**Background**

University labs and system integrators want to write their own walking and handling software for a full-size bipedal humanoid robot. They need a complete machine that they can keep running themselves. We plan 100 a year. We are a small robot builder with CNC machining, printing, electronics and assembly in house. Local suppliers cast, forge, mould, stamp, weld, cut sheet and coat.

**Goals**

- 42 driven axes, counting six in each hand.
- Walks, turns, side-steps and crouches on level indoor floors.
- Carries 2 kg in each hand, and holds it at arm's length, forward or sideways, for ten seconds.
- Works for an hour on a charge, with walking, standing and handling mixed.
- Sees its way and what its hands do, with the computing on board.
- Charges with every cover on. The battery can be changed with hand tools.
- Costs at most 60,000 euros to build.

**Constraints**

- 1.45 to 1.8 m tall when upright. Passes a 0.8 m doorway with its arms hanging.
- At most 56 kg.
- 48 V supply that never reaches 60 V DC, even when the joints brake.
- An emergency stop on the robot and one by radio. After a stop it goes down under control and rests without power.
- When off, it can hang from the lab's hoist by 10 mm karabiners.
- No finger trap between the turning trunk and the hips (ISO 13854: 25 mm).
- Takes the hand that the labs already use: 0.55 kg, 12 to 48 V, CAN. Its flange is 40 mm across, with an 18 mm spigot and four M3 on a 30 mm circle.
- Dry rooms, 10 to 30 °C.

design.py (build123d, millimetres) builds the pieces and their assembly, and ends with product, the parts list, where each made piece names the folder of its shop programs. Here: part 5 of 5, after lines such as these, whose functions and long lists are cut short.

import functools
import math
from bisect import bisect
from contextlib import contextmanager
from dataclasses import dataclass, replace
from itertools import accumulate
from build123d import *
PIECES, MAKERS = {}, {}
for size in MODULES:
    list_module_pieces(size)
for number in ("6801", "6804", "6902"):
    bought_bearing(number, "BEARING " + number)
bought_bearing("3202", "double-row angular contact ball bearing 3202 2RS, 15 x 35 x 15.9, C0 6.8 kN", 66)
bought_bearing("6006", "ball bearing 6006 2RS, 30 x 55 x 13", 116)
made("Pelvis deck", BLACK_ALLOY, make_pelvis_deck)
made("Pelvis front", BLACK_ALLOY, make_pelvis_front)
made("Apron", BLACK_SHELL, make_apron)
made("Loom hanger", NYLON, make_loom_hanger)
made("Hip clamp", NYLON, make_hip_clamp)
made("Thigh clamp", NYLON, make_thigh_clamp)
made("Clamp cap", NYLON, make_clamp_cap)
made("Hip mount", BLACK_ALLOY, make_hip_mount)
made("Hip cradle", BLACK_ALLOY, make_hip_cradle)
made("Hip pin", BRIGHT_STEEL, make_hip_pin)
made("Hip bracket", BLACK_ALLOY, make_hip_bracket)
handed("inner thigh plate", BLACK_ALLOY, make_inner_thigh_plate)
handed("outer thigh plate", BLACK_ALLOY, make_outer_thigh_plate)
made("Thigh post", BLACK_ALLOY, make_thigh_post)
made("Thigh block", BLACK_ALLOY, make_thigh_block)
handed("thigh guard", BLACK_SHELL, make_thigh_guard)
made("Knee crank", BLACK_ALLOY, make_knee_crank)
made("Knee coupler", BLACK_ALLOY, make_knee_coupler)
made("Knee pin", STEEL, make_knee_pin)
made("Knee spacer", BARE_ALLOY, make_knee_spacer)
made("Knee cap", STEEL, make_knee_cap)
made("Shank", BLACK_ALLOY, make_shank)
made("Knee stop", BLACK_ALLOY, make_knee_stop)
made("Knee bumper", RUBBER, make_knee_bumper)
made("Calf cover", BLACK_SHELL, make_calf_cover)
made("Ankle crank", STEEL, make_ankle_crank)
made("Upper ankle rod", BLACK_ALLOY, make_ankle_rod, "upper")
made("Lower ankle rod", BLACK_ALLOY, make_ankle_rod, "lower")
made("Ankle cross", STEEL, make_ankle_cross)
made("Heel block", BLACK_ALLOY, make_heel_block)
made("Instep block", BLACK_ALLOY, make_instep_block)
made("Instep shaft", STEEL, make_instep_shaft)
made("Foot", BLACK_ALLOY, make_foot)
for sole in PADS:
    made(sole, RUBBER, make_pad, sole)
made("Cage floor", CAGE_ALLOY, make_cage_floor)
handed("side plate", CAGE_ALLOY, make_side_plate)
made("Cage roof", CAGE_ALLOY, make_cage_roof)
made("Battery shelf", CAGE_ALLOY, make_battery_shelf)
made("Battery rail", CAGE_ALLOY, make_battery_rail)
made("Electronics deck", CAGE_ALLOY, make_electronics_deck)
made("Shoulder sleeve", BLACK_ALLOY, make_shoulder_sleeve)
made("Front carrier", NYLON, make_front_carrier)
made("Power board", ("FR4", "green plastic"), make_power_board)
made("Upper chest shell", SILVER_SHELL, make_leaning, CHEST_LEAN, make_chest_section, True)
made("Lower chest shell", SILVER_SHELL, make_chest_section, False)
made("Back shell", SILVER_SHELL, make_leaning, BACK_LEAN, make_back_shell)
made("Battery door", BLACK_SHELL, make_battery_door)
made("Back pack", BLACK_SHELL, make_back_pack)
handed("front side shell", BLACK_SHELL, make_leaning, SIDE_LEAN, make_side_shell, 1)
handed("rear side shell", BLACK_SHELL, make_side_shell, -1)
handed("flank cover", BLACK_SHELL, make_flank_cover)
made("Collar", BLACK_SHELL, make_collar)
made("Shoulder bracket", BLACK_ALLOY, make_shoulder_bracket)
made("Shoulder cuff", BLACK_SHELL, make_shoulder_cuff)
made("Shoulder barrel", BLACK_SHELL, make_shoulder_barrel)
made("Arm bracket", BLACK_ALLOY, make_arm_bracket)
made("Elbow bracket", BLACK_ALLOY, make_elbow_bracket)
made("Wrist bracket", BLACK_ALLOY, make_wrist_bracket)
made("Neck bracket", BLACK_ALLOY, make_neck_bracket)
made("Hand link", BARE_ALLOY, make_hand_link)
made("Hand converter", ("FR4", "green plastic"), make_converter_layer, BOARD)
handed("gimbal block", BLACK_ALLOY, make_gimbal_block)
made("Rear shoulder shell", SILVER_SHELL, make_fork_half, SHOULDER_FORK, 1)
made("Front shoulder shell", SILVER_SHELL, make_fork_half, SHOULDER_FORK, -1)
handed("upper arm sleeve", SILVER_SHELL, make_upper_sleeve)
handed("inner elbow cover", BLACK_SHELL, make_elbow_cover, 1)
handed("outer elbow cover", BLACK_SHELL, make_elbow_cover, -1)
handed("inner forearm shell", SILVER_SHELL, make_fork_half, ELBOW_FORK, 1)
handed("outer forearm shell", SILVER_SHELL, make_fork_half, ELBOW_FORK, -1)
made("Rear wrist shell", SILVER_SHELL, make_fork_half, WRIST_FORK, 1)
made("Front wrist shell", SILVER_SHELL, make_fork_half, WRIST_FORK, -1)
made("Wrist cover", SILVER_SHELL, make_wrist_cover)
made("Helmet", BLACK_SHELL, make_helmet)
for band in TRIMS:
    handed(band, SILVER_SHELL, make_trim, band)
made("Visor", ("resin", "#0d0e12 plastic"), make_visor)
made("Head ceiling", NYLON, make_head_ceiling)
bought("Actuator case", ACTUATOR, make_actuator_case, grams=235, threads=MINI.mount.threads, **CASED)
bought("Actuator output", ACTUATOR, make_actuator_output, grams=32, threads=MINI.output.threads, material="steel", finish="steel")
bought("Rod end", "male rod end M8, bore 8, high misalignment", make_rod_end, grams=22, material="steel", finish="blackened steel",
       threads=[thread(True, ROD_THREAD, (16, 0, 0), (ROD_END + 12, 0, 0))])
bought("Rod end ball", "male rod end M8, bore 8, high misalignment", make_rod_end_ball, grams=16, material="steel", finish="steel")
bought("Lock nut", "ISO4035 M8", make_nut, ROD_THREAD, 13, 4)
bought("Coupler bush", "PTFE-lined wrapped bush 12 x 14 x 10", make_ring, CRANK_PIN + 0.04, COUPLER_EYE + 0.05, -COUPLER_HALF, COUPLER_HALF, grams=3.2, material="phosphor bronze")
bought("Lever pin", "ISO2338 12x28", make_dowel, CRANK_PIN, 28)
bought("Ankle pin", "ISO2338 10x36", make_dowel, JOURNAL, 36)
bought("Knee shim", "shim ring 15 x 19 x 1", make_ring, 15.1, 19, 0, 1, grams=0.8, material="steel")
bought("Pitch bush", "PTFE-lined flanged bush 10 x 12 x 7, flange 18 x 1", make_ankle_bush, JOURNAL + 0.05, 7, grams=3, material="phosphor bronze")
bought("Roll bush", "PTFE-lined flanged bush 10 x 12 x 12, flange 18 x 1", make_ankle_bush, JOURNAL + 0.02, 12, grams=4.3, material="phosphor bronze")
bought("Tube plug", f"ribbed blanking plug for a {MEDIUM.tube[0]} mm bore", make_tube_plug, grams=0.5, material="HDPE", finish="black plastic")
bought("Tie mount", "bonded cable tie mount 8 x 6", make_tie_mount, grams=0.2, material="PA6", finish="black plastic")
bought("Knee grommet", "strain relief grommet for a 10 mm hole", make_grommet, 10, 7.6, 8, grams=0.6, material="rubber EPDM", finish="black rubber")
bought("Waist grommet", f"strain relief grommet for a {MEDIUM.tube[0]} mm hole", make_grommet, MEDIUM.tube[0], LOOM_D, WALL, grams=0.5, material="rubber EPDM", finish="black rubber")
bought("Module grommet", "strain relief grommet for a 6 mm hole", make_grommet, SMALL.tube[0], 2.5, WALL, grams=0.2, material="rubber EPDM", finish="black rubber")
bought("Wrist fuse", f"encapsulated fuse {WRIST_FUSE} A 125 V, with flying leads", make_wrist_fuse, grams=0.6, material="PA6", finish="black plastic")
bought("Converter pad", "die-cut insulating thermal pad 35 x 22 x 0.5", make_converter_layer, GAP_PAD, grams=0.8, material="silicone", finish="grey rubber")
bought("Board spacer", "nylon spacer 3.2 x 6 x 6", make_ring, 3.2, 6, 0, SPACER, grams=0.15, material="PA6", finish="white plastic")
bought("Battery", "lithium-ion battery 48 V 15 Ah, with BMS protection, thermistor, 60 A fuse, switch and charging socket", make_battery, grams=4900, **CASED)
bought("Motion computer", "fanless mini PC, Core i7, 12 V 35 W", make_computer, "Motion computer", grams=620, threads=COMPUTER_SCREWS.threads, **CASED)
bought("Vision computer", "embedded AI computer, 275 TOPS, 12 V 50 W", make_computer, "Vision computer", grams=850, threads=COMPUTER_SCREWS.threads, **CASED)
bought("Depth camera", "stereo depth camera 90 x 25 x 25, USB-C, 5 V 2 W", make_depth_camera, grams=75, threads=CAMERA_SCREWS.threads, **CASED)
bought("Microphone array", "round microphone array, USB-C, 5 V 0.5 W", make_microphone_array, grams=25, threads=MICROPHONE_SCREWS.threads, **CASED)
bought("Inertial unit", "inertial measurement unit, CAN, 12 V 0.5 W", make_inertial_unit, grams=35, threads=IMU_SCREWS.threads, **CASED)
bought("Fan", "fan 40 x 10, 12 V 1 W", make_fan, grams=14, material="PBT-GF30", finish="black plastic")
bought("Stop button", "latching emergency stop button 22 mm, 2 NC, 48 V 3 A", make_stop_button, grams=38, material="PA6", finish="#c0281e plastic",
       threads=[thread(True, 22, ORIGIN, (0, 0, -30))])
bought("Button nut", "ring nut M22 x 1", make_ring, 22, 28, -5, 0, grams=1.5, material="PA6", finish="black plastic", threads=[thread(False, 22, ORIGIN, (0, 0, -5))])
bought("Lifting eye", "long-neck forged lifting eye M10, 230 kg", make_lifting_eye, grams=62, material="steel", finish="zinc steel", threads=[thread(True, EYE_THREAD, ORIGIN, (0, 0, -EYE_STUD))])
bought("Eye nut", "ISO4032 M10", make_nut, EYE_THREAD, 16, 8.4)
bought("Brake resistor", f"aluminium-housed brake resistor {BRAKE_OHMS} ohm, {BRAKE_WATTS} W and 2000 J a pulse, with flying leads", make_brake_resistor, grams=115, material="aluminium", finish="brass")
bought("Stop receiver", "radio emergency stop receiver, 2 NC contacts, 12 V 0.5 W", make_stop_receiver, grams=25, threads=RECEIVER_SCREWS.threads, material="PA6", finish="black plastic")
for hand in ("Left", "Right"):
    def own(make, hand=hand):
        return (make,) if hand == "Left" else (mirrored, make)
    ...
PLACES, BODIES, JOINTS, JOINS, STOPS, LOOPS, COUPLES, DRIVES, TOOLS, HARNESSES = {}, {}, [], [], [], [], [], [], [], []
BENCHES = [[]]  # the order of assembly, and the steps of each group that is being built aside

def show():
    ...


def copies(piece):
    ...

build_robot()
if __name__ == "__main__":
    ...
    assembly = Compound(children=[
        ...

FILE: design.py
        *copies("Right outer forearm shell"),  # Right outer forearm shell
        *copies("Rear wrist shell"),  # Rear wrist shell
        *copies("Front wrist shell"),  # Front wrist shell
        *copies("Wrist cover"),  # Wrist cover
        *copies("Helmet"),  # Helmet
        *copies("Left head trim"),  # Left head trim
        *copies("Right head trim"),  # Right head trim
        *copies("Left chin trim"),  # Left chin trim
        *copies("Right chin trim"),  # Right chin trim
        *copies("Visor"),  # Visor
        *copies("Head ceiling"),  # Head ceiling
        *copies("Actuator case"),  # Actuator case
        *copies("Actuator output"),  # Actuator output
        *copies("Rod end"),  # Rod end
        *copies("Rod end ball"),  # Rod end ball
        *copies("Lock nut"),  # Lock nut
        *copies("Coupler bush"),  # Coupler bush
        *copies("Lever pin"),  # Lever pin
        *copies("Ankle pin"),  # Ankle pin
        *copies("Knee shim"),  # Knee shim
        *copies("Pitch bush"),  # Pitch bush
        *copies("Roll bush"),  # Roll bush
        *copies("Tube plug"),  # Tube plug
        *copies("Tie mount"),  # Tie mount
        *copies("Knee grommet"),  # Knee grommet
        *copies("Waist grommet"),  # Waist grommet
        *copies("Module grommet"),  # Module grommet
        *copies("Converter pad"),  # Converter pad
        *copies("Board spacer"),  # Board spacer
        *copies("Battery"),  # Battery
        *copies("Motion computer"),  # Motion computer
        *copies("Vision computer"),  # Vision computer
        *copies("Depth camera"),  # Depth camera
        *copies("Microphone array"),  # Microphone array
        *copies("Inertial unit"),  # Inertial unit
        *copies("Fan"),  # Fan
        *copies("Stop button"),  # Stop button
        *copies("Button nut"),  # Button nut
        *copies("Lifting eye"),  # Lifting eye
        *copies("Eye nut"),  # Eye nut
        *copies("Brake resistor"),  # Brake resistor
        *copies("Wrist fuse"),  # Wrist fuse
        *copies("Stop receiver"),  # Stop receiver
        *copies("Left palm"),  # Left palm
        *copies("Left thumb base"),  # Left thumb base
        *copies("Left phalanx"),  # Left phalanx
        *copies("Left finger link"),  # Left finger link
        *copies("Left thumb"),  # Left thumb
        *copies("Left thumb tip"),  # Left thumb tip
        *copies("Left fingertip 32 mm"),  # Left fingertip 32 mm
        *copies("Left fingertip 44 mm"),  # Left fingertip 44 mm
        *copies("Left fingertip 50 mm"),  # Left fingertip 50 mm
        *copies("Right palm"),  # Right palm
        *copies("Right thumb base"),  # Right thumb base
        *copies("Right phalanx"),  # Right phalanx
        *copies("Right finger link"),  # Right finger link
        *copies("Right thumb"),  # Right thumb
        *copies("Right thumb tip"),  # Right thumb tip
        *copies("Right fingertip 32 mm"),  # Right fingertip 32 mm
        *copies("Right fingertip 44 mm"),  # Right fingertip 44 mm
        *copies("Right fingertip 50 mm"),  # Right fingertip 50 mm
        *copies("Dowel 4x12"),  # Dowel 4x12
        *copies("Screw M4x12"),  # Screw M4x12
        *copies("Screw M3x10"),  # Screw M3x10
        *copies("Dowel 2x10"),  # Dowel 2x10
        *copies("Screw M3x25"),  # Screw M3x25
        *copies("Screw M2x6"),  # Screw M2x6
        *copies("Screw M3x16"),  # Screw M3x16
        *copies("Screw M5x12"),  # Screw M5x12
        *copies("Screw M5x16"),  # Screw M5x16
        *copies("Screw M2.5x25"),  # Screw M2.5x25
        *copies("Screw M2.5x16"),  # Screw M2.5x16
        *copies("Screw M3x8"),  # Screw M3x8
        *copies("Screw M4x16"),  # Screw M4x16
        *copies("Screw M2.5x8"),  # Screw M2.5x8
        *copies("Screw M2x20"),  # Screw M2x20
        *copies("Screw M2x10"),  # Screw M2x10
        *copies("Screw M8x25"),  # Screw M8x25
        *copies("Dowel 6x16"),  # Dowel 6x16
        *copies("Screw M6x16"),  # Screw M6x16
        *copies("Tapping screw 2.9x13"),  # Tapping screw 2.9x13
        *copies("Screw M6x12"),  # Screw M6x12
        *copies("Screw M4x10"),  # Screw M4x10
        *copies("Tapping screw 2.9x19"),  # Tapping screw 2.9x19
        *copies("Screw M3x14"),  # Screw M3x14
        *copies("Tapping screw 2.9x16"),  # Tapping screw 2.9x16
        *copies("Screw M3x6"),  # Screw M3x6
        *copies("Tapping screw 2.2x9.5"),  # Tapping screw 2.2x9.5
        *copies("Screw M3x12"),  # Screw M3x12
        *copies("Tapping screw 2.9x9.5"),  # Tapping screw 2.9x9.5
    ])

    product = {
        "name": "Tiangong Pro humanoid robot",
        "yearly": 100,
        "pieces": PIECES,
        "bodies": BODIES,
        "joins": JOINS,
        "joints": JOINTS,
        "stops": STOPS,
        "loops": LOOPS,
        "couples": COUPLES,
        "drives": DRIVES,
        "tools": TOOLS,
        "balances": True,
        "harnesses": HARNESSES,
        "order": BENCHES[0],
        "show": show(),
        "spec": {"grams": 56000, "volts": 48},
    }
